**Kick-off: triple pendant light for tables and kitchen islands**

Our retail customers want one ceiling light that lights a whole table from a single supply point. It is to be a row of three hanging lamps with coloured shades, and visible hardware in warm, gold-coloured metal. It sells in the middle of the market: buyers will handle it, but cost still counts. Plan for 10,000 a year.

**Size and mass**
- At most 800 mm long and 200 mm wide overall.
- Whatever sits at the ceiling stands down no more than 50 mm.
- Under 2 kg without lamps.

**Use**
- Each lamp's height sets separately, anywhere from 250 to 1,000 mm between ceiling and shade rim, and can be changed later with a small screwdriver.
- Each lamp can be switched by itself, at the lamp, with finger and thumb.
- Shades come off by hand for cleaning. Standard E14 shades with a 29 mm hole must also fit.
- One fitter on a ladder installs it, with both hands free for wiring. The fitter brings two 4 mm ceiling screws.

**Electrical**
- 230 V, 50 Hz, three E14 lamps of up to 40 W. The usual lamp is a golf ball, 45 mm across and 78 mm long.
- Dry rooms, IP20, Class I, to EN 60598.
- With lamps fitted, a 12 mm test finger reaches nothing live.

**Loads**
- The suspension carries four times the fitting's weight without yielding.
- Each cord takes 25 pulls of 60 N without slipping or loading its connections.
- Any control that sticks out survives a 50 N knock.

**Making it**
The maker is a lighting metalwork shop. Its largest press is 100 tonnes. It isn't approved to make live parts, so lamp contacts and switches must be bought in.

**Design reasoning**

**Three lamps, one supply point**

The lamps must hang in a row from one supply. With 180 mm shades, an 800 mm overall length allows a cord pitch of up to 310 mm. I choose 270 mm, which leaves 90 mm between shades and makes the light 720 mm long.

A round ceiling plate would need to be about 580 mm across to keep the outer cords vertical. That breaks the 200 mm width limit, and in 0.8 mm steel its face alone weighs 0.264 m² × 0.8 mm × 7.85 = 1.66 kg, most of the 2 kg allowance. A round-ended bar, 580 × 60 × 27 mm in the same sheet, weighs about 0.41 kg. The bar wins.

It is drawn from DC01 steel and brass plated. Steel draws well and takes weld studs. Trimming the rim cuts 1,228 mm of edge: 1,228 × 0.8 × 300 N/mm² = 295 kN, about 30 tonnes. The flat blank is larger and takes a little more. Drawing takes the most, up to 1,228 × 0.8 × 410 N/mm² = 403 kN, about 41 tonnes, and perhaps a third more for the blankholder, still well inside the press. The bottom edge has a 2.5 mm outside radius, so 1.7 mm inside, just over two thicknesses. Holes are pierced after drawing.

**Hanging it with both hands free**

Screwing the bar straight to the ceiling would show screw heads, and the fitter would hold it up while wiring. Instead a galvanised strap, 340 × 25 × 2.5 mm, goes up first. Two M4 studs, 260 mm apart, come down from it through the bar and take two round brass cap nuts. Backing nuts inside the bar set its height so that the rim meets the ceiling.

Before that, two 195 mm covered steel tethers clip into the strap. The bar hangs about 135 mm down on them, with its wires slack, and the fitter has both hands for the terminals.

Depth is settled by what is stacked inside. The terminal block on its pillars reaches 20.8 mm above the bar's outer face, and the strap's underside is at 21.5 mm. The middle cord leaves its grip at 8 mm and has 13.5 mm in which to turn under the strap. The grips below bring the total to 41.5 mm.

**Holding a cord that must also slide**

A knot holds, but fixes the height. A screw straight onto the cord puts its whole force on one strand and twists the braid as it turns. I put a slit nylon liner between them: the screw presses a pad, and the pad's jaw squeezes the cord over a long cradle.

The cord has two 2.9 mm braided strands twisted together, with a thinner earth strand in the groove. At 0.15 N m an M4 screw gives about 0.15 / (0.2 × 0.004) = 188 N. With friction of 0.2 on two sides that holds 2 × 0.2 × 188 = 75 N while the nylon is fresh; creep that takes a fifth of the force brings it down to the 60 N of the pulls. The jaw has 1.6 mm of further travel, so the cord takes the screw's force before the slits shut. The screw is nylon too: its slot should give way at about 0.25 N m, which limits overtightening.

The same grip serves at both ends of each cord, 60,000 a year of one turned brass piece. Its M10 × 1 stem suits a lamp nut in the bar and a threaded bush on the lampholder. Cords are cut 1,600 mm long; the spare is coiled in the bar.

**A metal lampholder round a bought switch**

The shop can't make live parts, and a complete plastic holder would miss the look. So I buy a switched E14 insert, rated 250 V, 2 A and T210, and build a brass holder round it. Each lamp draws 40 / 230 = 0.17 A.

The insert drops onto a shoulder in the turned body, and two lugs in notches take the torque of screwing in a lamp. An earth plate lies on the rim, then a domed cap, and a threaded ring draws all three together. Two tabs on the cap pass the plate into the same notches, so the cord can't twist its connections. The earth core has more slack than live and neutral, so it is the last to go taut.

A brass key screws into the insert's insulated spindle. Its 3.5 mm stem leaves the spindle 14.3 mm from the holder's axis, and the head ends at 30.2 mm. A 50 N knock there gives 50 × 15.9 / 4.21 mm³ = 189 MPa, against roughly 300 MPa yield for half-hard bar.

**Shades that come off by hand**

The body ends in the standard 28 × 2 shade-ring thread, with a 28.6 mm seat for a 29 mm hole. A pressed-on ring backs the shade and a shade ring clamps it from inside. That ring is 20 mm long because the cone is tight near the top: at its lower end there is about 23 mm all round for fingers.

The shade is 0.5 mm DC01 steel, 180 mm across and 60 mm high, with a 3 mm bead curled through 250°. A plain draw can't curl that bead, so the shade is spun from a pierced disc, trimmed, beaded and painted.

**Making the rest**

At 30,000 pendants a year, press tools and bar lathes pay. Strap and earth plate come from progressive dies. The cap is drawn from C260 brass. Its bush is turned from C260 as well, because its spigot is rolled over inside the cap. Body, rings, grips, keys and cap nuts are turned from free-cutting C360. The liner is moulded in PA6. Cord, inserts, terminal block, tethers, tags and fasteners are bought.

**Order of assembly**

1. Roll the bush into the cap; add the lower grip and its liner.
2. Press the lower ring on the body, drop in the insert and screw in the key with thread-locker.
3. Thread the cord through upper ring, grip and cap. Lay the earth plate on the body. Wire earth first, then live and neutral.
4. Close the holder with the upper ring, thread-locked, and clamp the cord with slack at the terminals.
5. Fit studs, lock nuts and backing nuts to the strap. Fit block, upper grips, tethers and cords to the bar; wire and test it.
6. On site: strap, tethers, earth link, heights, supply, bar, cap nuts, then shades and lamps.

**Check against the brief**

- Overall size: met, 720 × 180 mm. Depth at the ceiling: met, 41.5 mm.
- Mass: about 1.6 kg before the cords and 1.8 kg with them, an estimate to be weighed.
- Height: met, 190 to 1,170 mm. Resetting it takes a small screwdriver, with the cap nuts off and the bar on its tethers. A cord can be lengthened later only if its spare was kept, so the fitting instructions tell the fitter not to trim it.
- Four times the weight: to be tested at 75 N. With a ceiling screw at the outer end of its slot, the strap's foot sees up to 38 × 33 / 20.8 mm³ = 60 MPa and, if the feet give, the section at the 12 mm supply hole up to 38 × 33 / 13.5 mm³ = 93 MPa.
- 60 N pulls: to be tested. The grip's margin is small, and the silicone is pressed hard, so an insulation test follows the pulls, also with the screw overtightened. Warm nylon can lose more than a fifth of its force, so the jaw and cradle, smooth as drawn, need cross ribs or a spring behind the pad, and the pulls are repeated after the heat test. A tug on an outer cord also levers the bar: the nearer stud carries 60 × 400 / 260 = 92 N. By the same sum the foot of a 1.5 mm strap would reach about 400 MPa, above the steel's yield, and be likely to take a set. So the strap is 2.5 mm thick: for about 65 g more, the sum falls to 92 × 33 / 20.8 mm³ = 146 MPa. Before release it must take the pulls on an outer cord. It leaves only 0.7 mm above the terminal block, a gap to be checked with the bought block, also during the pulls.
- Knock: to be tested with the bought spindle. The key's stem meets it by the sum.
- Switching: each lamp has its own key; its effort depends on the insert and is to be tested.
- Shades: met, off by hand once the lamp is out, with the standard thread and 29 mm hole.
- One fitter, two 4 mm screws: met, with tethers and slotted holes.
- Lamps: the E14 thread and current rating are met. Heat at 3 × 40 W is to be tested, above all on the nylon, which relaxes with time.
- Test finger: met. The insert's skirt runs 2 mm past the metal lamp cap, with a gap of only 1 mm round it.
- Class I: every cord has an earth core, and bar and strap are bonded. The keys rely on their insulated spindles, which the insert's maker has yet to confirm as double or reinforced insulation; continuity to all other exposed metal, shades included, is to be tested. For that the shade's paint must be masked where the rings clamp it, which isn't in the model yet. IP20 needs no seals.
- Press and live parts: met.
- Cost: not costed, which must be done for 10,000 a year before release. The machined holder is the dear part.

Two trade-offs remain. The key is locked in, so a failed switch means a new holder. And a 78 mm lamp stands 9 mm below the shade's rim.

design.py (build123d, millimetres) builds the pieces and their assembly, and ends with product, the parts list, where each made piece names the folder of its shop programs. Its other words: bodies: what moves as one, the first standing still; joins: how the copies of a body hold; joints: a tree, each at 0 in the pose drawn; after: joints that move first; holds_by: the pair that keeps a setting, or hand, or load; flexible: thin and springy; cables: drawn only; order: each copy with the way it comes from, and how far; show: about six seconds of the product at work; stands: false if it is held, hung or bolted down; mounted: what a wall, door or bench holds; set: formed after fitting; comes_out: pulls right out; bends: pressed aside as the other moves; in_place: wound, tied or threaded where it sits; carries: the load of its use; yearly: how many are made in a year; spec: the ratings, loads, sizes and flows of such a product.

FILE: design.py
"""Three-light bar pendant: a brass ceiling bar and three cone shades on keyed E14 lampholders."""
from math import atan2, cos, pi, radians, sin, sqrt, tan

from build123d import *


# Layout
DROP, DROP_MIN, DROP_MAX = 597, 190, 1170  # ceiling to the shade's rim
CORD_PITCH, STUD_PITCH = 270, 260
CORD_X = (-CORD_PITCH, 0, CORD_PITCH)
STUD_X = (-STUD_PITCH / 2, STUD_PITCH / 2)
KEY_ANGLES, GRUB_ANGLE = (5, 205, 190), 155
EDGE, LEAD_IN = 0.3, 0.6  # chamfers on turned edges and fine threads

# Canopy and cap nuts
CANOPY_L, CANOPY_W, CANOPY_H, CANOPY_R = 580, 60, 27, 2.5
CANOPY_T = 0.8
GRIP_HOLE, STUD_HOLE = 10.2, 4.5
EARTH_STUD_X, EARTH_STUD_L, STUD_FOOT = 85, 12, 0.8
BLOCK_X, BLOCK_L, BLOCK_W, BLOCK_H, BLOCK_BASE, POLE_PITCH, ENTRY_DEPTH = 40, 28, 19, 14, 8, 10, 3
BLOCK_SCREW_X = (BLOCK_X - POLE_PITCH / 2, BLOCK_X + POLE_PITCH / 2)
PILLAR_D, PILLAR_H, PILLAR_THREAD = 5, 6, 4.5  # tapped weld studs under the terminal block
GRIP_NUT_FLATS, GRIP_NUT_H = 14, 3
CAP_NUT_D, CAP_NUT_H, CAP_NUT_EDGE = 9.5, 7, 0.8
CAP_NUT_THREAD, CAP_NUT_HOLE = 5.1, 6.2  # depths

# Strap and what it carries, z from the ceiling
M3, M4, M3_PITCH, M4_PITCH, NUT_H = 3, 4, 0.5, 0.7, 3.2
STRAP_L, STRAP_W, STRAP_T, STRAP_R = 340, 25, 2.5, 1.5  # thick enough for a tug on an outer cord
STRAP_SPAN, STRAP_STEP, STRAP_ANGLE = 282, 3, 30  # shallow, so that the middle cord can turn under it
SLOT_X, SLOT_L, SLOT_W = 159, 12, 5  # for the fitter's 4 mm ceiling screws
SUPPLY_X, SUPPLY_HOLE, BOND_X = -40, 12, 100
STUD_L, STUD_OUT = 30, 4
COLLAR_X, COLLAR_H = (*STUD_X, BOND_X), 1.4  # tapped M4
HOOK_X, HOOK_Y, HOOK_HOLE = (-115, 115), -7.5, 4  # for the tethers
HOOK_L, HOOK_W, HOOK_WIRE, TETHER_D = 16, 7.2, 1.6, 1
TAG_T, TAG_L, BARREL_D, BARREL_L = 0.8, {M3: 11, M4: 12, 10: 20}, 3.2, 5  # ring terminals DIN 46234 and tether eyes
WASHERS = {M3: (3.2, 6, 0.4), M4: (4.3, 8, 0.5), 10: (10.5, 18, 0.9)}  # toothed, DIN 6797
GROMMET_D, GROMMET_BORE, GROMMET_LIP = 16, 9, 1.5

# Cord grip, z from its shoulder
ENTRY, FINE_PITCH = 10, 1  # M10 x 1 lamp entry thread, IEC 60238
GRIP_D, GRIP_H, GRUB_Z = 12, 12.5, 9
GRIP_STEM, GRIP_BORE, GRIP_PILOT = 7, 7.6, 1.5  # the stem is plain where it passes the canopy
GRUB_L, PIT_Y, DRILL_POINT = 4, 4.2, 1  # the tap drill runs on into the far wall and leaves a pit
GRUB_SLOT_W, GRUB_SLOT_H = 0.6, 1.2
LINER_D, LINER_BORE, LINER_DRAFT = 7.5, 6, 0.5  # the bore is narrowest at the grip's end, its throat
LINER_OUT, LINER_LAND = 2, 0.5  # the liner ends in a clear funnel, outside the grip
LINER_FLANGE_D, LINER_FLANGE_T = 9.5, 1
JAW_ROOT, HINGE_Y, HINGE_END, CRADLE_Z, SLIT_R = -6, -2, 0, 3, 2  # a hinge strip widens into a half-round cradle
JAW_IN = 1.3  # at the throat, as moulded: it squeezes the cord by 0.5 lying flat and 1.1 on edge
JAW_SLIT = 1.6  # the jaw's further travel: the cord takes the screw's force before the slits shut
PAD_Y, PAD_D = -2.8, 3  # the screw's flat seat on the jaw's back
BARB_W, BARB_L, BARB_H = 2, 2.4, 0.4

# Cord, 3 x 0.75 mm2: live and neutral are two braided strands, 5.8 across their twist
STRAND_D, TWIST_PITCH = 2.9, 29
EARTH_STRAND_D, EARTH_CORE_D = 1.8, 1.5  # the earth core is thin-walled FEP; braided too, it lies in the groove between them
CORE_D, LANE_Y = 2, 20  # the other cores, and the runs beside the strap

# Lampholder, z from the top of the shade, key along +x
BODY_D, RING_D, KNURL_H = 33, 38, 4  # the upper ring runs on M33 x 1
BODY_TOP, BODY_BORE, BODY_FLOOR = 32.4, 30, 5.5
SEAT_D, SEAT_END, SEAT_PRESS = 28.6, -1, 0.05  # takes the lower ring and centres the shade
SKIRT_D, SKIRT_PITCH = 28, 2  # 28 x 2 shade ring thread, IEC 60399
SKIRT_END, SKIRT_BORE, SKIRT_RELIEF_D, SKIRT_RELIEF_L = -11, 23, 25.4, 3
NOTCH_W, NOTCH_H, LUG_H = 4, 4.5, 1.9  # each notch takes a lug of the insert and, above it, a tab of the cap
UPPER_D, UPPER_Z, UPPER_KNURL_Z, UPPER_TOP = 35, 27.5, 29.5, 36
LIP_T, LIP_BORE = 1, 29.8
SHADE_RING_D, SHADE_RING_H, SHADE_RING_THREAD, SHADE_RING_BORE = 34, 20, 10, 31
RECESS_D, RECESS_H = 29, 1  # clears the end of the seat
DOME_D, DOME_R, DOME_FLAT, DOME_TOP = 28.4, 14.5, 14, 45
CAP_T, CAP_BEND, FLANGE_D = 0.6, 0.5, 31.6
TAB_W, TAB_END, TAB_RELIEF = 3.7, 30.5, 1
TAB_ROOT = FLANGE_D / 2 - CAP_T - CAP_BEND
FLANGE_TOP = UPPER_TOP - LIP_T
BUSH_D, BUSH_H = 13.5, 6.5
SPIGOT_D, SPIGOT_BORE, ROLL_D, ROLL_T, CAP_HOLE = 11.6, 10.2, 12.8, 0.6, 11.7
SERRATIONS, SERRATION_D, BUSH_RECESS = 8, 1, 1.7
PLATE_T, PLATE_BORE, PLATE_COLLAR, TONGUE_W = 2, 25, 1.2, 8.5
EARTH_R, EARTH_ANGLE = 9, 145  # the earth screw; its tag lies along -y, clear of the cord's way in
EARTH_AT = (EARTH_R * cos(radians(EARTH_ANGLE)), EARTH_R * sin(radians(EARTH_ANGLE)))
KEY_Z, KEY_D, KEY_RIM, KEY_STEM_D, KEY_NECK_D, KEY_FLARE_R = 19, 14, 1.3, 3.5, 4, 8
KEY_NECK, KEY_END = 21.5, 30.2  # from the holder's axis
KEY_TIP, KEY_SEAT, KEY_HOLE = 1.5, 8.6, 4.5  # M3 tip, shoulder deep in the spindle, hole in the body
KEY_RELIEF_D, KEY_RELIEF_L = 2.3, 1.1
E14, E14_PITCH, E14_L = 14, 2.82, 16  # lamp cap E14, IEC 60061
CONTACT_Z, SOCKET_DEPTH, TERMINAL_Y, TERMINAL_Z, INSERT_PLAY = 9, 27, 7, 28, 0.4
SPINDLE_D, SPINDLE_L, SPINDLE_FACE = 7, 16, 14.3
BULB_D, BULB_L, BULB_NECK_D, BULB_CAP_L = 45, 78, 17, 25
STEM_D, BUTTON_D, STEM_END, FILAMENT_R = 3, 5, -72, 6
GLASS_T, FILAMENT_L = 0.8, 26

# Shade, z from its top
SHADE_D, SHADE_H, SHADE_ANGLE, BEAD_D = 180, 60, 47, 3
NECK_D, NECK_H, SHOULDER_D, SHADE_BEND, CONE_BEND = 40, 4, 46, 1.2, 3
SHADE_HOLE, BEAD_ANGLE = 29, 250
SHADE_T = 0.5  # the blank's gauge throughout, though spinning thins the cone

BASE = (Align.CENTER, Align.CENTER, Align.MIN)
TOP = (Align.CENTER, Align.CENTER, Align.MAX)


def sheet_of_revolution(outside, thickness):
    """A round pressing, from the line of its outer face."""
    with BuildPart() as part:
        with BuildSketch(Plane.XZ):
            with BuildLine():
                add(outside)
                offset(amount=thickness, side=Side.RIGHT)
            make_face()
        revolve(axis=Axis.Z)
    return part.part


# Made pieces

def make_canopy():
    with BuildPart() as canopy:
        with BuildSketch():
            SlotOverall(CANOPY_L, CANOPY_W)
        extrude(amount=CANOPY_H)
        fillet(canopy.edges().group_by(Axis.Z)[0], CANOPY_R)
        offset(amount=-CANOPY_T, openings=canopy.faces().sort_by(Axis.Z)[-1])
        with Locations([(x, 0) for x in CORD_X]):
            Hole(GRIP_HOLE / 2)
        with Locations([(x, 0) for x in STUD_X]):
            Hole(STUD_HOLE / 2)
    return canopy.part


def make_strap():
    knee = STRAP_SPAN / 2
    foot = knee + STRAP_STEP / tan(radians(STRAP_ANGLE))
    middle = [(knee, -STRAP_STEP - STRAP_T / 2), (foot, -STRAP_T / 2), (STRAP_L / 2, -STRAP_T / 2)]
    with BuildPart() as strap:
        with BuildSketch(Plane.XZ):
            with BuildLine():
                FilletPolyline([(-x, z) for x, z in middle[::-1]] + middle, radius=STRAP_R + STRAP_T / 2)
            trace(line_width=STRAP_T)
        extrude(amount=STRAP_W / 2, both=True)
        with Locations([(x, 0, -STRAP_STEP) for x in COLLAR_X]):
            Cylinder((M4 + STRAP_T) / 2, COLLAR_H, align=BASE)
            Hole(M4 / 2)
        with BuildSketch():
            with Locations((SUPPLY_X, 0)):
                Circle(SUPPLY_HOLE / 2)
            with Locations([(x, HOOK_Y) for x in HOOK_X]):
                Circle(HOOK_HOLE / 2)
            with Locations((-SLOT_X, 0), (SLOT_X, 0)):
                SlotOverall(SLOT_L, SLOT_W)
        extrude(amount=-STRAP_STEP - STRAP_T, mode=Mode.SUBTRACT)
    return strap.part


def make_cap_nut():
    with BuildPart() as nut:
        Cylinder(CAP_NUT_D / 2, CAP_NUT_H, align=TOP)
        chamfer(nut.edges().sort_by(Axis.Z)[0], CAP_NUT_EDGE)
        chamfer(nut.edges().sort_by(Axis.Z)[-1], EDGE)
        Hole(M4 / 2, CAP_NUT_THREAD)
        Hole((M4 - M4_PITCH) / 2, CAP_NUT_HOLE)
    return nut.part


def make_cord_grip():
    with BuildPart() as grip:
        Cylinder(GRIP_D / 2, GRIP_H, align=BASE)
        Cylinder(ENTRY / 2, GRIP_STEM, align=TOP)
        chamfer(grip.edges().sort_by(Axis.Z)[0], LEAD_IN)
        Hole(GRIP_BORE / 2)
        chamfer(grip.edges().group_by(Axis.Z)[-1], EDGE)
        with Locations(Location((0, -GRIP_D / 2, GRUB_Z), (90, 0, 0))):
            Hole(M4 / 2, GRIP_D / 2)
        with Locations(Location((0, PIT_Y, GRUB_Z), (-90, 0, 0))):
            Cylinder((M4 - M4_PITCH) / 2, PIT_Y, align=TOP, mode=Mode.SUBTRACT)
            Cone((M4 - M4_PITCH) / 2, 0, DRILL_POINT, align=BASE, mode=Mode.SUBTRACT)
    return grip.part


def liner_radius(z):
    return LINER_BORE / 2 + (GRIP_H - z) * tan(radians(LINER_DRAFT))


def jaw_in(z):
    return JAW_IN * (z - JAW_ROOT) / (GRIP_H - JAW_ROOT)


def pinched(*sections):
    """A rod through sections (z, radius, pinch): round, but its half toward the grub screw stands in by the pinch."""
    with BuildPart() as rod:
        for z, radius, pinch in sections:
            left, right = [(side * sqrt(radius ** 2 - pinch ** 2 / 4), pinch / 2) for side in (-1, 1)]
            with BuildSketch(Plane.XY.offset(z)):
                with BuildLine():
                    ThreePointArc(right, (0, radius), left)
                    ThreePointArc(left, (0, pinch - radius), right)
                make_face()
        loft(ruled=True)
    return rod.part


def liner_passage():
    """The cord's way through the liner: a bell and a long ramp lead to the throat from the flange, a funnel from the mouth."""
    low = -GRIP_STEM - LINER_FLANGE_T
    with BuildPart() as passage:
        with BuildSketch(Plane.XZ):
            with BuildLine():
                bore = Line(*[(liner_radius(z), z) for z in (-GRIP_STEM, JAW_ROOT)])
                bell = RadiusArc((liner_radius(-GRIP_STEM) + LINER_FLANGE_T, low), bore @ 0, LINER_FLANGE_T)
                Polyline(bore @ 1, (0, JAW_ROOT), (0, low), bell @ 0)
            make_face()
        revolve(axis=Axis.Z)
        add(pinched((JAW_ROOT, liner_radius(JAW_ROOT), 0), (GRIP_H, LINER_BORE / 2, JAW_IN),
                    (GRIP_H + LINER_OUT, LINER_D / 2 - LINER_LAND, 0)))
    return passage.part


def make_liner():
    """Its flange takes the cord's pull, and its barb snaps into the grip's pit, so that it neither slides nor turns.
    The jaw is moulded as it first grips the cord; a slack cord springs it aside from either end. Its tip flares back to the
    full round, as half of the funnel, and covers the room behind it. Overtightened, its edges land on the fixed half."""
    radius, mouth = LINER_D / 2, GRIP_H + LINER_OUT
    with BuildPart() as liner:
        add(pinched((-GRIP_STEM, radius, 0), (JAW_ROOT, radius, 0), (GRIP_H, radius, JAW_IN),
                    (GRIP_H + LINER_OUT / 2, radius, 0), (mouth, radius, 0)))
        with Locations((0, 0, -GRIP_STEM)):
            Cylinder(LINER_FLANGE_D / 2, LINER_FLANGE_T, align=TOP)
        with Locations(Location((0, PAD_Y, GRUB_Z), (90, 0, 0))):
            Cylinder(PAD_D / 2, -PAD_Y, align=TOP)
        add(liner_passage(), mode=Mode.SUBTRACT)
        with BuildSketch(Plane.YZ):
            with BuildLine():
                FilletPolyline(*[(HINGE_Y + jaw_in(z), z) for z in (JAW_ROOT, HINGE_END)],
                               *[(jaw_in(z) / 2, z) for z in (CRADLE_Z, mouth + JAW_SLIT)], radius=SLIT_R)
            trace(line_width=JAW_SLIT)
        extrude(amount=radius, both=True, mode=Mode.SUBTRACT)
        with BuildSketch(Plane.YZ):
            with Locations((LINER_D / 2, GRUB_Z - BARB_L / 2)):
                Polygon((-EDGE, 0), (BARB_H, 0), (BARB_H, BARB_L / 3), (-EDGE, BARB_L), align=None)
        extrude(amount=BARB_W / 2, both=True)
    return liner.part


def cap_line(flange_d=FLANGE_D, hole=CAP_HOLE):
    with BuildLine() as line:
        top = Line((hole / 2, DOME_TOP), (DOME_FLAT / 2, DOME_TOP))
        dome = RadiusArc(top @ 1, (DOME_D / 2, FLANGE_TOP), DOME_R)
        Line(dome @ 1, (flange_d / 2, FLANGE_TOP))
        fillet(line.vertices().sort_by_distance(top @ 1)[0], CAP_BEND + CAP_T)
        fillet(line.vertices().sort_by_distance(dome @ 1)[0], CAP_BEND)
    return line.wire()


def serrated(d):
    with BuildSketch() as outline:
        Circle(d / 2)
        with PolarLocations(CAP_HOLE / 2, SERRATIONS):
            Circle(SERRATION_D / 2)
    return outline.face()


def make_cap():
    """Two tabs, bent down from its flange, key it through the earth plate into the body's notches."""
    with BuildPart() as cap:
        add(sheet_of_revolution(cap_line(), CAP_T))
        extrude(Pos(Z=DOME_TOP) * serrated(CAP_HOLE), amount=-CAP_T, mode=Mode.SUBTRACT)
        with BuildSketch(Plane.XY.offset(FLANGE_TOP)):
            with PolarLocations(TAB_ROOT, 2, 90):
                Rectangle(NOTCH_W, TAB_W + 2 * TAB_RELIEF, align=(Align.MIN, Align.CENTER))
        extrude(amount=-CAP_T, mode=Mode.SUBTRACT)
        with BuildSketch(Plane.YZ):
            with BuildLine():
                bend = JernArc((TAB_ROOT, FLANGE_TOP - CAP_T / 2), (1, 0), CAP_BEND + CAP_T / 2, -90)
                Line(bend @ 1, ((bend @ 1).X, TAB_END))
            trace(line_width=CAP_T)
            mirror(about=Plane.YZ)
        extrude(amount=TAB_W / 2, both=True)
    return cap.part


def make_cap_bush():
    """Its spigot is swaged into the cap's serrations and rolled over inside."""
    with BuildPart() as bush:
        Cylinder(BUSH_D / 2, BUSH_H, align=BASE)
        chamfer(bush.edges().sort_by(Axis.Z)[-1], EDGE)
        extrude(serrated(SPIGOT_D), amount=-CAP_T)
        with Locations((0, 0, -CAP_T)):
            Cylinder(ROLL_D / 2, ROLL_T, align=TOP)
        with Locations((0, 0, BUSH_H)):
            CounterBoreHole(ENTRY / 2, SPIGOT_BORE / 2, BUSH_RECESS)
        Cylinder(SPIGOT_BORE / 2, CAP_T + ROLL_T, align=TOP, mode=Mode.SUBTRACT)
    return bush.part


def plate_outline():
    with BuildSketch() as outline:
        Circle(FLANGE_D / 2)
        with PolarLocations(TAB_ROOT, 2, 90):
            RectangleRounded(NOTCH_W, NOTCH_W, CAP_BEND, align=(Align.MIN, Align.CENTER), mode=Mode.SUBTRACT)
    return outline.face()


def plate_window():
    with BuildSketch() as window:
        Circle(PLATE_BORE / 2)
        with PolarLocations(EARTH_R, 1, EARTH_ANGLE):
            Circle(TONGUE_W / 2, mode=Mode.SUBTRACT)
            Rectangle(PLATE_BORE, TONGUE_W, align=(Align.MIN, Align.CENTER), mode=Mode.SUBTRACT)
        fillet(window.vertices().filter_by(lambda v: v.X < 0 and Vector(v).length > PLATE_BORE / 2 - EDGE), PLATE_T / 2)
    return window.face()


def make_earth_plate():
    """Lies between cap and body, bonds both, and traps the insert."""
    with BuildPart() as plate:
        with BuildSketch():
            add(plate_outline())
            add(plate_window(), mode=Mode.SUBTRACT)
        extrude(amount=PLATE_T)
        with Locations(EARTH_AT):
            Cylinder((M3 + PLATE_T) / 2, PLATE_COLLAR, align=TOP)
            Hole(M3 / 2)
    return plate.part


def make_holder_body():
    with BuildPart() as body:
        with Locations((0, 0, KNURL_H)):
            Cylinder(BODY_D / 2, BODY_TOP - KNURL_H, align=BASE)
            Cylinder(SEAT_D / 2, KNURL_H - SEAT_END, align=TOP)
        with Locations((0, 0, SEAT_END)):
            Cylinder(SKIRT_RELIEF_D / 2, SKIRT_RELIEF_L, align=TOP)
        with Locations((0, 0, SKIRT_END)):
            Cylinder(SKIRT_D / 2, SEAT_END - SKIRT_RELIEF_L - SKIRT_END, align=BASE)
        chamfer(body.edges().sort_by(Axis.Z)[0], 2 * LEAD_IN)
        chamfer(body.edges().sort_by(Axis.Z)[-1], LEAD_IN)
        with Locations((0, 0, BODY_TOP)):
            CounterBoreHole(SKIRT_BORE / 2, BODY_BORE / 2, BODY_TOP - BODY_FLOOR)
            Box(NOTCH_W, RING_D, NOTCH_H, align=TOP, mode=Mode.SUBTRACT)
        with Locations(Location((BODY_D / 2, 0, KEY_Z), (0, 90, 0))):
            Hole(KEY_HOLE / 2, BODY_D / 2)
    return body.part


def make_upper_ring():
    """Its wide band is diamond knurled; its lip draws the cap onto the body."""
    with BuildPart() as ring:
        for d, z, height in ((UPPER_D, UPPER_Z, UPPER_TOP - UPPER_Z), (RING_D, UPPER_KNURL_Z, KNURL_H)):
            with Locations((0, 0, z)):
                Cylinder(d / 2, height, align=BASE)
            chamfer([e for e in ring.edges().filter_by(GeomType.CIRCLE) if abs(e.radius - d / 2) < EDGE], EDGE)
        with Locations(Location((0, 0, UPPER_Z), (180, 0, 0))):
            CounterBoreHole(LIP_BORE / 2, BODY_D / 2, FLANGE_TOP - UPPER_Z)
    return ring.part


def make_lower_ring():
    """Diamond knurled; pressed on against the body's shoulder, it backs the shade."""
    with BuildPart() as ring:
        Cylinder(RING_D / 2, KNURL_H, align=BASE)
        chamfer(ring.edges().filter_by(GeomType.CIRCLE), EDGE)
        Hole((SEAT_D - SEAT_PRESS) / 2)
        chamfer(ring.edges().group_by(Axis.Z)[-1].sort_by(SortBy.RADIUS)[0], LEAD_IN)
    return ring.part


def make_shade_ring():
    """Clamps the shade against the lower ring. Its knurled skirt reaches down to where the cone leaves room for fingers."""
    with BuildPart() as ring:
        Cylinder(SHADE_RING_D / 2, SHADE_RING_H, align=TOP)
        chamfer(ring.edges().filter_by(GeomType.CIRCLE), EDGE)
        CounterBoreHole(SKIRT_D / 2, RECESS_D / 2, RECESS_H)
        with Locations((0, 0, -SHADE_RING_THREAD)):
            Cylinder(SHADE_RING_BORE / 2, SHADE_RING_H, align=TOP, mode=Mode.SUBTRACT)
    return ring.part


def key_flare():
    return RadiusArc((KEY_NECK_D / 2, KEY_NECK), (KEY_D / 2, KEY_END - KEY_RIM), KEY_FLARE_R)


def make_key():
    """z from the holder's axis. The plain stem takes knocks in the spindle's bore; the thread behind it is locked with adhesive."""
    with BuildPart() as key:
        with BuildSketch(Plane.XZ):
            with BuildLine():
                flare = key_flare()
                add(flare)
                Polyline(flare @ 1, (KEY_D / 2, KEY_END), (0, KEY_END), (0, KEY_NECK), flare @ 0)
            make_face()
        revolve(axis=Axis.Z)
        with Locations((0, 0, KEY_SEAT)):
            Cylinder(KEY_STEM_D / 2, KEY_NECK - KEY_SEAT, align=BASE)
            Cylinder(KEY_RELIEF_D / 2, KEY_RELIEF_L, align=TOP)
        with Locations((0, 0, KEY_SEAT - KEY_RELIEF_L)):
            Cylinder(M3 / 2, KEY_SEAT - KEY_RELIEF_L - KEY_TIP, align=TOP)
        rims = key.edges().sort_by(Axis.Z)
        chamfer([rims[0], rims[-1]], EDGE)
    return key.part


def shade_line(hole=SHADE_HOLE):
    """Seat, neck, shoulder, cone, brim and rolled bead."""
    brim = BEAD_D - SHADE_H
    cone_end = SHOULDER_D / 2 + (-brim - NECK_H) * tan(radians(SHADE_ANGLE))
    corners = [(NECK_D / 2, 0), (NECK_D / 2, -NECK_H), (SHOULDER_D / 2, -NECK_H), (cone_end, brim)]
    with BuildLine() as line:
        wall = FilletPolyline((hole / 2, 0), *corners, ((SHADE_D - BEAD_D) / 2, brim),
                              radius=[SHADE_BEND + SHADE_T, SHADE_BEND, CONE_BEND, CONE_BEND])
        JernArc(wall @ 1, (1, 0), BEAD_D / 2, -BEAD_ANGLE)
    return line.wire()


def make_shade():
    return sheet_of_revolution(shade_line(), SHADE_T)


# Bought pieces, drawn by their outsides

def turned(outline):
    """Revolves (diameter, z) corners about z; a third number chamfers that corner."""
    with BuildPart() as part:
        with BuildSketch(Plane.XZ) as section:
            with BuildLine():
                Polyline([(d / 2, z) for d, z, *_ in outline], close=True)
            make_face()
            for d, z, size in (corner for corner in outline if len(corner) == 3):
                chamfer(section.vertices().sort_by_distance((d / 2, z))[0], size)
        revolve(axis=Axis.Z)
    return part.part

def make_nut(d, flats, height):
    with BuildPart() as nut:
        with BuildSketch():
            RegularPolygon(flats / 2, 6, major_radius=False)
            Circle(d / 2, mode=Mode.SUBTRACT)
        extrude(amount=height)
    return nut.part

def make_washer(size):
    bore, d, thickness = WASHERS[size]
    return turned([(bore, 0), (d, 0), (d, thickness), (bore, thickness)])


def make_screw(d, length, head_d, head_h):
    return turned([(0, -length), (d, -length, EDGE), (d, 0), (head_d, 0), (head_d, head_h, head_h / 2), (0, head_h)])


def make_stud():
    return turned([(0, -STUD_L), (M4, -STUD_L, 0.45), (M4, 0), (0, 0)])


def make_earth_stud():
    return turned([(0, 0), (5.5, 0), (5.5, STUD_FOOT), (M4, STUD_FOOT), (M4, EARTH_STUD_L, EDGE), (0, EARTH_STUD_L)])


def make_pillar():
    floor = PILLAR_H - PILLAR_THREAD
    return turned([(0, 0), (PILLAR_D + 1.5, 0), (PILLAR_D + 1.5, STUD_FOOT), (PILLAR_D, STUD_FOOT), (PILLAR_D, PILLAR_H),
                   (M3, PILLAR_H), (M3, floor), (0, floor)])


def make_grub_screw():
    with BuildPart() as screw:
        add(turned([(0, -GRUB_L), (M4, -GRUB_L, 0.45), (M4, 0), (0, 0)]))
        Box(M4, GRUB_SLOT_W, GRUB_SLOT_H, align=TOP, mode=Mode.SUBTRACT)
    return screw.part


def make_hook():
    """A snap link, shut; it hangs from the middle of its upper bend."""
    with BuildPart() as hook:
        with BuildSketch(Plane.YZ, mode=Mode.PRIVATE) as loop:
            with Locations((0, (HOOK_W - HOOK_L) / 2)):
                SlotOverall(HOOK_L - HOOK_WIRE, HOOK_W - HOOK_WIRE, rotation=90)
        path = loop.sketch.wire()
        with BuildSketch(Plane(path @ 0, z_dir=path % 0)):
            Circle(HOOK_WIRE / 2)
        sweep(path=path)
    return hook.part


def make_tag(d):
    """A crimped ring tag for a screw of size d, its barrel along +x."""
    with BuildPart() as tag:
        with BuildSketch():
            Circle(d)
            Rectangle(TAG_L[d], BARREL_D, align=(Align.MIN, Align.CENTER))
            Circle(WASHERS[d][0] / 2, mode=Mode.SUBTRACT)
        extrude(amount=TAG_T)
        with Locations((TAG_L[d], 0)):
            Box(BARREL_L, BARREL_D, BARREL_D, align=(Align.MAX, Align.CENTER, Align.MIN))
    return tag.part


def make_grommet():
    return turned([(GROMMET_BORE, -GROMMET_LIP), (GROMMET_D, -GROMMET_LIP, 0.8), (GROMMET_D, 0), (SUPPLY_HOLE, 0),
                   (SUPPLY_HOLE, STRAP_T), (GROMMET_D, STRAP_T), (GROMMET_D, STRAP_T + GROMMET_LIP, 0.8),
                   (GROMMET_BORE, STRAP_T + GROMMET_LIP)])


def make_terminal_block():
    with BuildPart() as block:
        Box(BLOCK_L, BLOCK_W, BLOCK_BASE, align=BASE)
        with GridLocations(POLE_PITCH, BLOCK_W / 2, 3, 2):
            Cylinder(3, BLOCK_H, align=BASE)
            with Locations((0, 0, BLOCK_BASE)):
                Cylinder(2, BLOCK_H, align=BASE, mode=Mode.SUBTRACT)
        with GridLocations(POLE_PITCH, 0, 2, 1):
            Hole(1.6)
        with BuildSketch(Plane.XZ.offset(BLOCK_W / 2), Plane.XZ.offset(ENTRY_DEPTH - BLOCK_W / 2)):
            with Locations([(k * POLE_PITCH, BLOCK_BASE / 2) for k in (-1, 0, 1)]):
                Circle(2.2)
        extrude(amount=-ENTRY_DEPTH, mode=Mode.SUBTRACT)
    return block.part


def make_insert():
    """Switched E14 interior: a skirt over the whole lamp cap, two terminals in wells, a pocket for the earth screw, two lugs."""
    d, skirt, top = BODY_BORE - INSERT_PLAY, SKIRT_BORE - INSERT_PLAY, BODY_TOP - INSERT_PLAY
    shell, mouth = CONTACT_Z - E14_L, CONTACT_Z - SOCKET_DEPTH
    with BuildPart() as insert:
        add(turned([(0, CONTACT_Z), (5, CONTACT_Z), (5, CONTACT_Z + 1), (E14, CONTACT_Z + 1), (E14, shell), (19, shell),
                    (19, mouth), (skirt, mouth), (skirt, BODY_FLOOR), (d, BODY_FLOOR), (d, top), (0, top)]))
        with Locations([(0, y, TERMINAL_Z) for y in (-TERMINAL_Y, TERMINAL_Y)]):
            Cylinder(3, top, align=BASE, mode=Mode.SUBTRACT)
        with Locations((*EARTH_AT, top)):
            Hole(3, 3)
        with Locations([(0, y, BODY_TOP - NOTCH_H + INSERT_PLAY / 2) for y in (-d / 2, d / 2)]):
            Box(NOTCH_W - INSERT_PLAY, 1.8, LUG_H, align=BASE)
        with Locations(Location((SPINDLE_FACE - SPINDLE_L, 0, KEY_Z), (0, 90, 0))):
            Cylinder(SPINDLE_D / 2 + 0.05, d, align=BASE, mode=Mode.SUBTRACT)
    return insert.part


def make_spindle():
    back, floor, pilot = SPINDLE_FACE - SPINDLE_L, KEY_TIP - 1, KEY_STEM_D + 0.1
    return turned([(0, back), (SPINDLE_D, back), (SPINDLE_D, SPINDLE_FACE, EDGE), (pilot, SPINDLE_FACE),
                   (pilot, KEY_SEAT), (M3, KEY_SEAT), (M3, floor), (0, floor)])


def make_bulb_cap():
    return turned([(0, 0), (5, 0), (E14, -3), (E14, -E14_L - 1), (BULB_NECK_D, -E14_L - 3),
                   (BULB_NECK_D, -BULB_CAP_L), (0, -BULB_CAP_L)])


def make_bulb():
    """The glass globe and its stem, z from the cap's contact."""
    with BuildPart() as bulb:
        for wall, mode in ((0, Mode.ADD), (GLASS_T, Mode.SUBTRACT)):
            with BuildSketch(Plane.XZ):
                with BuildLine():
                    globe = CenterArc((0, BULB_D / 2 - BULB_L), BULB_D / 2 - wall, -90, 135)
                    neck = TangentArc(globe @ 1, (BULB_NECK_D / 2 - wall, -BULB_CAP_L), tangent=globe % 1)
                    Polyline(neck @ 1, (0, -BULB_CAP_L), globe @ 0)
                make_face()
            revolve(axis=Axis.Z, mode=mode)
        with Locations((0, 0, -BULB_CAP_L)):
            Box(BULB_NECK_D - GLASS_T, STEM_D + 1, 2, align=TOP)
            Cylinder(STEM_D / 2, -BULB_CAP_L - STEM_END, align=TOP)
        with Locations((0, 0, STEM_END)):
            Cylinder(BUTTON_D / 2, 1, align=BASE)
    return bulb.part


def make_filaments():
    """Four LED filaments on wires at the stem's tip."""
    with BuildPart() as filaments:
        Cylinder(BUTTON_D / 2, 0.5, align=TOP)
        with PolarLocations(0, 2, 20, 180):
            Box(2 * FILAMENT_R, 0.5, 0.5, align=TOP)
        with PolarLocations(FILAMENT_R, 4, 20):
            with Locations((0, 0, -0.5)):
                Cylinder(0.3, 3, align=BASE)
            with Locations((0, 0, 2.5)):
                Cylinder(0.9, FILAMENT_L, align=BASE)
    return filaments.part


# Places

SHADE_Z = BULB_L - CONTACT_Z
CEILING = SHADE_Z - SHADE_H + DROP
CANOPY_Z = CEILING - CANOPY_H
CANOPY = Pos(Z=CANOPY_Z)
UNDER_STRAP = Location((0, 0, CEILING - STRAP_STEP - STRAP_T), (180, 0, 0))
FLOOR = CANOPY * Pos(Z=CANOPY_T)
EARTH_STUD = FLOOR * Pos(EARTH_STUD_X, 0)
STRAP_TAG = UNDER_STRAP * Location((BOND_X, 0), 90)
BLOCK_TAG, LINK_TAG = [EARTH_STUD * Location((0, 0, STUD_FOOT + NUT_H + k * TAG_T), angle) for k, angle in enumerate((150, -60))]
EYES = [FLOOR * Location((x, 0, WASHERS[ENTRY][2]), angle) for x, angle in zip(CORD_X[::2], (0, 180))]
HOOK_WEB = STRAP_W / 2 + HOOK_Y - HOOK_HOLE / 2
HOOK_SAG = sqrt((HOOK_W / 2 - HOOK_WIRE) ** 2 - (HOOK_WEB / 2) ** 2)
HOOKS = [Pos(x, (HOOK_WEB - STRAP_W) / 2, CEILING - STRAP_STEP - HOOK_SAG) for x in HOOK_X]
PENDANTS = [Location((x, 0, SHADE_Z), angle) for x, angle in zip(CORD_X, KEY_ANGLES)]
GRIPS = [CANOPY * Location((x, 0, 0), (180, 0, 0)) for x in CORD_X]
GRIPS += [p * Location((0, 0, DOME_TOP + BUSH_H), GRUB_ANGLE) for p in PENDANTS]
GRUBS = [g * Location((0, PAD_Y - GRUB_L, GRUB_Z), (90, 0, 0)) for g in GRIPS]
KEYS = [p * Location((0, 0, KEY_Z), (0, 90, 0)) for p in PENDANTS]
HOLDER_TAGS = [p * Location((*EARTH_AT, BODY_TOP + PLATE_T), -90) for p in PENDANTS]
BULBS = [p * Pos(Z=CONTACT_Z) for p in PENDANTS]

if __name__ == "__main__":
    grip, liner, grub, nut = make_cord_grip(), make_liner(), make_grub_screw(), make_nut(M4, 7, NUT_H)
    grip_nut = make_nut(ENTRY, GRIP_NUT_FLATS, GRIP_NUT_H)
    on_washer = {size: Pos(Z=thickness) for size, (_, _, thickness) in WASHERS.items()}
    on_tag = Pos(Z=TAG_T)
    assembly = Compound(children=[
        Pos(Z=CEILING) * make_strap(),  # Strap-1
        UNDER_STRAP * Pos(SUPPLY_X, 0, -STRAP_T) * make_grommet(),  # Grommet-1
        *[CANOPY * Pos(x, 0, STUD_L - STUD_OUT) * make_stud() for x in STUD_X],  # Stud
        *[UNDER_STRAP * Pos(x, 0) * nut for x in STUD_X],  # Lock nut
        *[FLOOR * Pos(x, 0) * nut for x in STUD_X],  # Backing nut
        STRAP_TAG * on_tag * on_washer[M4] * make_screw(M4, 5, 8, 3.1),  # Strap earth screw-1
        CANOPY * make_canopy(),  # Canopy-1
        *[FLOOR * Pos(x, 0) * make_pillar() for x in BLOCK_SCREW_X],  # Block pillar
        FLOOR * Pos(BLOCK_X, 0, PILLAR_H) * make_terminal_block(),  # Terminal block-1
        *[FLOOR * Pos(x, 0, PILLAR_H + BLOCK_BASE) * make_screw(M3, 12, 5.6, 2.4) for x in BLOCK_SCREW_X],  # Block screw
        EARTH_STUD * make_earth_stud(),  # Earth stud-1
        *[t * on_tag * make_washer(M4) for t in (STRAP_TAG, LINK_TAG)],  # Earth washer
        *[t * make_tag(M4) for t in (STRAP_TAG, BLOCK_TAG, LINK_TAG)],  # Earth tag
        *[place * nut for place in (EARTH_STUD * Pos(Z=STUD_FOOT), LINK_TAG * on_tag * on_washer[M4])],  # Earth nut
        *[e * make_tag(ENTRY) for e in EYES],  # Tether eye
        *[h * make_hook() for h in HOOKS],  # Tether hook
        *[CANOPY * Pos(x, 0) * make_cap_nut() for x in STUD_X],  # Cap nut
        *[g * grip for g in GRIPS],  # Cord grip
        *[g * liner for g in GRIPS],  # Liner
        *[g * grub for g in GRUBS],  # Grub screw
        *[FLOOR * Pos(x, 0) * make_washer(ENTRY) for x in CORD_X],  # Grip washer
        *[place * grip_nut for place in (EYES[0] * on_tag, FLOOR * on_washer[ENTRY], EYES[1] * on_tag)],  # Grip nut
        *[p * make_holder_body() for p in PENDANTS],  # Holder body
        *[p * make_insert() for p in PENDANTS],  # Lampholder insert
        *[k * make_spindle() for k in KEYS],  # Switch spindle
        *[k * make_key() for k in KEYS],  # Key
        *[p * Pos(Z=BODY_TOP) * make_earth_plate() for p in PENDANTS],  # Earth plate
        *[t * make_tag(M3) for t in HOLDER_TAGS],  # Holder earth tag
        *[t * on_tag * make_washer(M3) for t in HOLDER_TAGS],  # Holder earth washer
        *[t * on_tag * on_washer[M3] * make_screw(M3, 5, 5.6, 2.4) for t in HOLDER_TAGS],  # Holder earth screw
        *[p * make_cap() for p in PENDANTS],  # Cap
        *[p * Pos(Z=DOME_TOP) * make_cap_bush() for p in PENDANTS],  # Cap bush
        *[p * make_upper_ring() for p in PENDANTS],  # Upper ring
        *[p * make_lower_ring() for p in PENDANTS],  # Lower ring
        *[p * make_shade() for p in PENDANTS],  # Shade
        *[p * Pos(Z=-SHADE_T) * make_shade_ring() for p in PENDANTS],  # Shade ring
        *[b * make_bulb_cap() for b in BULBS],  # Bulb cap
        *[b * make_bulb() for b in BULBS],  # Bulb
        *[b * Pos(Z=STEM_END) * make_filaments() for b in BULBS],  # Bulb filament
    ])


# Wiring: the three cords in parallel, each insert's switch in its live core; the house's 6 A lighting fuse protects it
# Each cord is cut 1600 long and its spare is coiled in the canopy; only the direct run is drawn

UP, DOWN = [0, 0, 1], [0, 0, -1]
LIVE, EARTH, NEUTRAL = -1, 0, 1  # poles of the terminal block
COLOURS = {LIVE: "brown silicone", EARTH: "green-yellow FEP", NEUTRAL: "blue silicone"}  # for the heat of 40 W lamps
WIRE_Z, LANE_Z = CANOPY_Z + CANOPY_T + PILLAR_H + BLOCK_BASE / 2, CANOPY_Z + 17
CORD_TOP, CORD_END = CANOPY_Z + GRIP_STEM + LINER_FLANGE_T, SHADE_Z + DOME_TOP + BUSH_H - GRIP_STEM - LINER_FLANGE_T
MOUTH, HOLDER_TOP = CANOPY_Z - GRIP_H, SHADE_Z + DOME_TOP + BUSH_H + GRIP_H
GROOVE_R = sqrt((STRAND_D + EARTH_STRAND_D) ** 2 - STRAND_D ** 2) / 2
# Each strand's diameter, its radius in the twist, its angle from a grub screw, and how far the jaw pushes it aside
LAY = {LIVE: (STRAND_D, STRAND_D / 2, 90, 0.5), NEUTRAL: (STRAND_D, STRAND_D / 2, -90, 0.5), EARTH: (EARTH_STRAND_D, GROOVE_R, 180, 0.3)}


def point(place, *local):
    return list((place * Pos(*local)).position)


def way(place, *local):
    return list((place * Pos(*local)).position - place.position)


def heading(place):
    x, y, _ = way(place, *UP)
    return atan2(y, x)


def terminal(pole, side):
    """Out of the terminal block: side -1 is left free for the supply, side +1 is wired in the factory."""
    return ["frame", [BLOCK_X + pole * POLE_PITCH, side * (BLOCK_W / 2 - ENTRY_DEPTH), WIRE_Z], [0, side, 0]]


def into_tag(body, place, d):
    return [body, point(place, TAG_L[d], 0, BARREL_D / 2), way(place, -1, 0, 0)]


def out_of_tag(place, d):
    return ["frame", point(place, TAG_L[d], 0, BARREL_D / 2), way(place, 1, 0, 0)]


def lane(x, y, z, along):
    return ["frame", [x, y, z], [along, 0, 0]]


def strand(n, pole):
    """The way of one strand of cord n: flat under both jaws, twisted between the grips."""
    _, radius, phase, shift = LAY[pole]
    upper, lower = GRUBS[n - 1], GRUBS[n + 2]
    length, turn = MOUTH - HOLDER_TOP, heading(lower) - heading(upper)
    twist = turn + 2 * pi * round(length / TWIST_PITCH - turn / (2 * pi))
    steps = round(2 * twist / pi)

    def at(z, turned_by, rate=0, aside=(0, 0, 0)):
        angle = heading(upper) + radians(phase) + turned_by
        u, v = radius * cos(angle), radius * sin(angle)
        return ["frame" if z > HOLDER_TOP + EDGE else f"pendant {n}", list(Vector(aside) + (CORD_X[n - 1] + u, v, z)),
                list(Vector(-v * rate, u * rate, -1).normalized())]

    return [at(CORD_TOP, 0), at(upper.position.Z, 0, aside=way(upper, 0, 0, -shift)),
            *(at(MOUTH - k * length / steps, k * twist / steps, twist / length) for k in range(steps + 1)),
            at(lower.position.Z, twist, aside=way(lower, 0, 0, -shift)), at(CORD_END, twist)]


def core(n, pole):
    """One core of cord n, from the terminal block to its lampholder."""
    x, holder, body = CORD_X[n - 1], PENDANTS[n - 1], f"pendant {n}"
    start, along = terminal(pole, 1), 1 if x > BLOCK_X else -1
    y, level = LANE_Y - pole * along * STRAND_D, LANE_Z - (n == 1) * 2 * STRAND_D
    path = [start, lane(start[1][0] + 10 * along, y, level, along), lane(x - 15 * along, y, level, along), *strand(n, pole)]
    if pole == EARTH:  # half a turn of slack under the dome: if the cord slips, earth is the last to go taut
        loop = [[body, point(holder * Rot(Z=turn), PLATE_BORE / 2 - EARTH_CORE_D, 0, FLANGE_TOP + 1), way(holder * Rot(Z=turn), 0, -1, 0)]
                for turn in (0, -50, -100)]
        path += [*loop, into_tag(body, HOLDER_TAGS[n - 1], M3)]
    else:
        side = 1 if (Vector(path[-1][1]) - holder.position).dot(Vector(way(holder, 0, 1, 0))) > 0 else -1
        path.append([body, point(holder, 0, side * TERMINAL_Y, TERMINAL_Z), DOWN])
    return {"d": EARTH_CORE_D if pole == EARTH else CORE_D, "finish": COLOURS[pole], "through": path}


def braid(n, pole):
    return {"d": LAY[pole][0], "finish": "black fabric", "through": strand(n, pole)}


def supply(pole):
    """The house's cores, from the ceiling through the grommet, left over 200 long."""
    x, y, start = SUPPLY_X + pole * CORE_D, -LANE_Y - pole * CORE_D, terminal(pole, -1)
    return {"d": CORE_D, "finish": COLOURS[pole], "through": [
        start, lane(start[1][0] - 10, y, WIRE_Z - 5, -1), lane(SUPPLY_X - 55, y, WIRE_Z - 5, -1), lane(SUPPLY_X - 55, y, WIRE_Z + 5, 1),
        lane(x - 12, pole * CORE_D, WIRE_Z + 2, 1), ["frame", [x, 0, CEILING - STRAP_STEP - STRAP_T], UP], ["frame", [x, 0, CEILING], UP]]}


def earth_link(*through):
    return {"d": EARTH_CORE_D, "finish": COLOURS[EARTH], "through": through}


def tether(eye, hook, along):
    """Nylon-covered steel wire, 195 long. With the cap nuts off, the canopy hangs level on the two, 135 down, and every lead is slack."""
    x, y, z = point(hook, 0, 0, HOOK_W / 2 + HOOK_WIRE + TETHER_D / 2 - HOOK_L)
    return {"d": TETHER_D, "finish": "steel", "through": [
        out_of_tag(eye, ENTRY), lane(x - 30 * along, y, z - 7, along), lane(x + 25 * along, y, z - 7, along),
        lane(x + 25 * along, y, z, -along), lane(x, y, z, -along)]}


# One link earths the canopy; the other, 260 long, goes on from its stud to the strap.
EARTH_LINKS = [earth_link(terminal(EARTH, 1), lane(BLOCK_X + 15, LANE_Y - 4, WIRE_Z - 3, 1), into_tag("frame", BLOCK_TAG, M4)),
               earth_link(out_of_tag(LINK_TAG, M4), lane(BOND_X + 10, -LANE_Y, WIRE_Z - 5, 1), lane(BOND_X + 115, -LANE_Y, WIRE_Z - 5, 1),
                          lane(BOND_X + 115, -LANE_Y, LANE_Z, -1), lane(BOND_X + 10, -LANE_Y, LANE_Z, -1), into_tag("frame", STRAP_TAG, M4))]


# Order of assembly

def put(names, direction=UP, travel=30):
    return {"put": names.split(", "), "from": direction, "travel": travel}


def pendant_steps(n):
    return [
        {"group": f"cap {n}", "steps": [put(f"Cap-{n}"), put(f"Cap bush-{n}"), put(f"Cord grip-{n + 3}"), put(f"Liner-{n + 3}", DOWN)]},
        {"group": f"pendant {n}", "steps": [
            put(f"Holder body-{n}"), put(f"Lower ring-{n}", DOWN), put(f"Lampholder insert-{n}, Switch spindle-{n}", UP, 50),
            put(f"Key-{n}", way(KEYS[n - 1], *UP)), put(f"Earth plate-{n}"), put(f"Holder earth tag-{n}"),
            put(f"Holder earth washer-{n}"), put(f"Holder earth screw-{n}"), put(f"@cap {n}"), put(f"Upper ring-{n}", UP, 45),
            put(f"Grub screw-{n + 3}", way(GRUBS[n + 2], *UP))]}]


THREE = (1, 2, 3)
GRUB_TIGHT, GRUB_FREE, GRUB_OUT = -1.5 * 360, 2 * 360, 8 * 360  # from the jaw's first grip: clamped, cord free, screw out
BRASS = {"material": "brass C360", "finish": "polished brass"}
SHEET_BRASS = {"material": "brass C260", "finish": "polished brass"}
INSERT = "E14 lampholder insert with rotary on-off switch, 250 V 2 A T210"
BULB = "E14 golf-ball LED filament bulb 230 V 4 W"


def thread(male, d, pitch, z0, z1, at=(0, 0)):
    return {"male": male, "d": d, "pitch": pitch, "from": [*at, z0], "to": [*at, z1]}


product = {
    "name": "Three-light bar pendant",
    "yearly": 10000,
    "pieces": {
        "Canopy": {"folder": "canopy", "material": "steel DC01", "finish": "#a98552 brass"},
        "Strap": {"folder": "strap", "material": "galvanised steel DX51D", "finish": "zinc steel",
                  "threads": [thread(False, M4, M4_PITCH, -STRAP_STEP - STRAP_T, -STRAP_STEP, (x, 0)) for x in STUD_X]},
        "Cap nut": {"folder": "cap_nut", **BRASS, "threads": [thread(False, M4, M4_PITCH, -CAP_NUT_THREAD, 0)]},
        "Cord grip": {"folder": "cord_grip", **BRASS, "threads": [thread(True, ENTRY, FINE_PITCH, -GRIP_STEM, -GRIP_PILOT)]},
        "Liner": {"folder": "liner", "material": "PA6", "finish": "clear", "flexible": True},
        "Cap": {"folder": "cap", **SHEET_BRASS},
        "Cap bush": {"folder": "cap_bush", **SHEET_BRASS, "set": True, "threads": [thread(False, ENTRY, FINE_PITCH, 0, BUSH_H - BUSH_RECESS)]},
        "Earth plate": {"folder": "earth_plate", "material": "brass C260", "finish": "brass"},

        "Holder body": {"folder": "holder_body", **BRASS, "threads": [
            thread(True, BODY_D, FINE_PITCH, UPPER_Z, BODY_TOP), thread(True, SKIRT_D, SKIRT_PITCH, SKIRT_END, SEAT_END - SKIRT_RELIEF_L)]},
        "Upper ring": {"folder": "upper_ring", **BRASS, "threads": [thread(False, BODY_D, FINE_PITCH, UPPER_Z, BODY_TOP)]},

        "Lower ring": {"folder": "lower_ring", **BRASS},
        "Shade ring": {"folder": "shade_ring", **BRASS, "threads": [thread(False, SKIRT_D, SKIRT_PITCH, -SHADE_RING_THREAD, -RECESS_H)]},
        "Key": {"folder": "key", **BRASS},
        "Shade": {"folder": "shade", "material": "steel DC01", "finish": "#46602a gloss paint", "inside": "white paint"},
        "Lampholder insert": {"bought": INSERT, "material": "PPS-GF40", "finish": "black plastic", "grams": 25,
                              "threads": [thread(False, E14, E14_PITCH, CONTACT_Z - E14_L, CONTACT_Z)]},
        "Switch spindle": {"bought": INSERT, "material": "PPS-GF40", "finish": "black plastic", "grams": 1,
                           "threads": [thread(False, M3, M3_PITCH, KEY_TIP - 1, KEY_SEAT)]},
        "Bulb": {"bought": BULB, "material": "glass", "finish": "clear", "grams": 11},
        "Bulb cap": {"bought": BULB, "material": "brass", "finish": "nickel", "grams": 4,
                     "threads": [thread(True, E14, E14_PITCH, -E14_L, -3)]},
        "Bulb filament": {"bought": BULB, "material": "glass", "finish": "#f0a030 plastic", "grams": 1},  # phosphor-coated
        "Terminal block": {"bought": "terminal block, 3 poles, 10 mm pitch, 4 mm2, 450 V", "material": "PA6", "finish": "white plastic", "grams": 9},
        "Grub screw": {"bought": f"slotted nylon grub screw DIN 551 M4x{GRUB_L}", "material": "PA6", "finish": "black plastic",
                       "threads": [thread(True, M4, M4_PITCH, -GRUB_L, 0)]},  # tightened on to 0.15 N m; its slot gives way at about 0.25
        "Grommet": {"bought": "open grommet for a 12 mm hole", "material": "rubber", "finish": "black rubber"},
        "Stud": {"bought": f"ROD M4x{STUD_L}"},
        "Lock nut": {"bought": "ISO4032 M4"},
        "Backing nut": {"bought": "ISO4032 M4"},  # set so that the rim meets the ceiling; the cap nut jams against it
        "Block screw": {"bought": "ISO7045 M3x12"},
        "Block pillar": {"bought": "tapped weld stud ISO 13918 IT M3, 5 x 6", "material": "mild steel S235", "finish": "copper",
                         "threads": [thread(False, M3, M3_PITCH, PILLAR_H - PILLAR_THREAD, PILLAR_H)]},
        "Tether eye": {"bought": "crimp eye, 10.5 hole, for 1 mm wire rope", "material": "mild steel S235", "finish": "zinc steel"},
        "Tether hook": {"bought": "wire snap link 16 x 1.6", "material": "stainless spring steel 301", "finish": "stainless steel"},
        "Grip nut": {"bought": "lamp nut M10x1, 14 across flats, 3 thick", "material": "mild steel S235", "finish": "zinc steel",
                     "threads": [thread(False, ENTRY, FINE_PITCH, 0, GRIP_NUT_H)]},
        "Grip washer": {"bought": "toothed washer DIN 6797 M10", "material": "spring steel", "finish": "zinc steel"},
        "Earth stud": {"bought": "weld stud ISO 13918 PT M4x12", "material": "mild steel S235", "finish": "copper",
                       "threads": [thread(True, M4, M4_PITCH, STUD_FOOT, EARTH_STUD_L)]},
        "Earth washer": {"bought": "toothed washer DIN 6797 M4", "material": "spring steel", "finish": "zinc steel"},
        "Earth tag": {"bought": "ring terminal DIN 46234 4-1", "material": "copper", "finish": "tin"},
        "Earth nut": {"bought": "ISO4032 M4"},  # the canopy's tags are clamped between two
        "Strap earth screw": {"bought": "ISO7045 M4x5"},
        "Holder earth tag": {"bought": "ring terminal DIN 46234 3-1", "material": "copper", "finish": "tin"},
        "Holder earth washer": {"bought": "toothed washer DIN 6797 M3", "material": "spring steel", "finish": "zinc steel"},
        "Holder earth screw": {"bought": "ISO7045 M3x5"},
    },
    "bodies": {
        "frame": ["Strap-1", "Canopy-1"],
        **{f"clamp {n}": [f"Grub screw-{n}"] for n in THREE},
        **{f"pendant {n}": [f"{name}-{n + 3}" for name in ("Cord grip", "Liner", "Grub screw")] + [f"{name}-{n}" for name in (
            "Holder body", "Lampholder insert", "Earth plate", "Holder earth tag", "Holder earth washer", "Holder earth screw",
            "Cap", "Cap bush", "Upper ring", "Lower ring", "Shade", "Shade ring", "Bulb cap", "Bulb", "Bulb filament")] for n in THREE},
        **{f"key {n}": [f"Key-{n}", f"Switch spindle-{n}"] for n in THREE},
    },
    "joins": [*[[stud, "Canopy-1", "weld"] for stud in ("Earth stud-1", "Block pillar-1", "Block pillar-2")],
              *[[f"Tether hook-{n}", "Strap-1", "linked"] for n in (1, 2)],
              *[[f"Liner-{n}", f"Cord grip-{n}", "snap"] for n in range(1, 7)],
              *[[f"Cap bush-{n}", f"Cap-{n}", "stake"] for n in THREE],
              *[[f"Lower ring-{n}", f"Holder body-{n}", "press"] for n in THREE],
              *[[f"Key-{n}", f"Switch spindle-{n}", "glue"] for n in THREE],  # screwed in with thread-locking adhesive
              *[[f"Cord grip-{n + 3}", f"Cap bush-{n}", "glue"] for n in THREE],  # likewise; the shoulder stays bare for earth
              *[[f"Upper ring-{n}", f"Holder body-{n}", "glue"] for n in THREE],  # likewise, so that it opens only with a strap wrench
              *[[f"Bulb-{n}", f"Bulb cap-{n}", "glue"] for n in THREE],  # capping cement
              *[[f"Bulb-{n}", f"Bulb filament-{n}", "glue"] for n in THREE]],  # the wires are fused into the stem
    "joints": [joint for n in THREE for joint in (
        {"name": f"clamp {n}", "type": "screw", "on": "frame", "moves": f"clamp {n}", "at": point(GRUBS[n - 1], 0, 0, 0),
         "axis": way(GRUBS[n - 1], *UP), "pitch": M4_PITCH, "range": [GRUB_TIGHT, GRUB_OUT], "comes_out": True},
        {"name": f"drop {n}", "type": "cord", "on": "frame", "moves": f"pendant {n}", "at": [CORD_X[n - 1], 0, MOUTH],
         "axis": DOWN, "range": [DROP_MIN - DROP, DROP_MAX - DROP], "after": {f"clamp {n}": GRUB_FREE},
         "holds_by": [f"Grub screw-{n}", f"Liner-{n}"]},  # the screw presses the liner's jaw on the cord
        {"name": f"key {n}", "type": "hinge", "on": f"pendant {n}", "moves": f"key {n}", "at": point(KEYS[n - 1], 0, 0, SPINDLE_FACE),
         "axis": way(KEYS[n - 1], *DOWN), "holds_by": [f"Switch spindle-{n}", f"Lampholder insert-{n}"]})],  # its own detent, each 90 degrees
    "bends": [[f"Liner-{n}", f"Grub screw-{n}"] for n in THREE],
    "cables": [*[cable(n, pole) for cable in (core, braid) for n in THREE for pole in COLOURS], *[supply(pole) for pole in COLOURS],
               *EARTH_LINKS, tether(EYES[0], HOOKS[0], 1), tether(EYES[1], HOOKS[1], -1)],
    "order": [  # each cord is threaded through ring, cap and grips and wired as they go on
        put("Strap-1"), put("Grommet-1", DOWN), put("Stud-1, Stud-2", DOWN), put("Lock nut-1, Lock nut-2", DOWN),
        put("Backing nut-1, Backing nut-2", DOWN), *[step for n in THREE for step in pendant_steps(n)],
        {"group": "bar", "steps": [
            put("Canopy-1"), put("Earth stud-1, Block pillar-1, Block pillar-2"), put("Terminal block-1"), put("Block screw-1, Block screw-2"),
            put("Earth nut-1"), put("Earth tag-2"), put("Earth tag-3"), put("Earth washer-2"), put("Earth nut-2"),
            put("Cord grip-1, Cord grip-2, Cord grip-3", DOWN), put("Grip washer-1, Grip washer-2, Grip washer-3"),
            put("Tether eye-1, Tether eye-2"), put("Grip nut-1, Grip nut-2, Grip nut-3"), put("Liner-1, Liner-2, Liner-3"),
            *[put(f"@pendant {n}", DOWN) for n in THREE], put("Grub screw-1, Grub screw-2, Grub screw-3", [0, 1, 0])]},
        {"put": ["Tether hook-1", "Tether hook-2"], "in_place": "opened"},  # the bar hangs on these while the fitter wires it and sets the drops
        put("Earth tag-1", DOWN), put("Earth washer-1", DOWN), put("Strap earth screw-1", DOWN),
        put("@bar", DOWN, 50), put("Cap nut-1, Cap nut-2", DOWN),
        put("Shade-1, Shade-2, Shade-3", DOWN), put("Shade ring-1, Shade ring-2, Shade ring-3", DOWN, 70),
        *[put(f"Bulb cap-{n}, Bulb-{n}, Bulb filament-{n}", DOWN, 80) for n in THREE]],
    "show": [{"move": {"clamp 2": GRUB_FREE}, "seconds": 0.5}, {"move": {"drop 2": -45}, "seconds": 1}, {"move": {"clamp 2": GRUB_TIGHT}, "seconds": 0.5},
             {"move": {f"key {n}": 90 for n in THREE}, "seconds": 0.8}, {"light": True, "seconds": 1.5},
             {"move": {f"key {n}": 180 for n in THREE}, "seconds": 0.5}, {"light": False, "seconds": 0.4},
             {"move": {f"key {n}": 270 for n in THREE}, "seconds": 0.5}, {"light": True, "seconds": 1}],
    "stands": False,
    "mounted": ["Strap-1"],  # by the fitter's two screws, which suit the ceiling and are not supplied
    "carries": [{"on": ["Cord grip-1", "Cord grip-2", "Cord grip-3"], "newtons": 75}],  # four times the fitting's weight with its cords
    "spec": {"volts": 230, "watts": 120, "ip": 20, "grams": 1600,
             "size": [2 * CORD_PITCH + SHADE_D, SHADE_D, None],
             "loads": [{"on": "Key-1", "newtons": 50, "way": DOWN, "at": point(KEYS[0], 0, 0, KEY_END - KEY_RIM)},
                       {"on": "Holder body-1", "newtons": 60, "way": DOWN}]},  # a pull on one cord
}
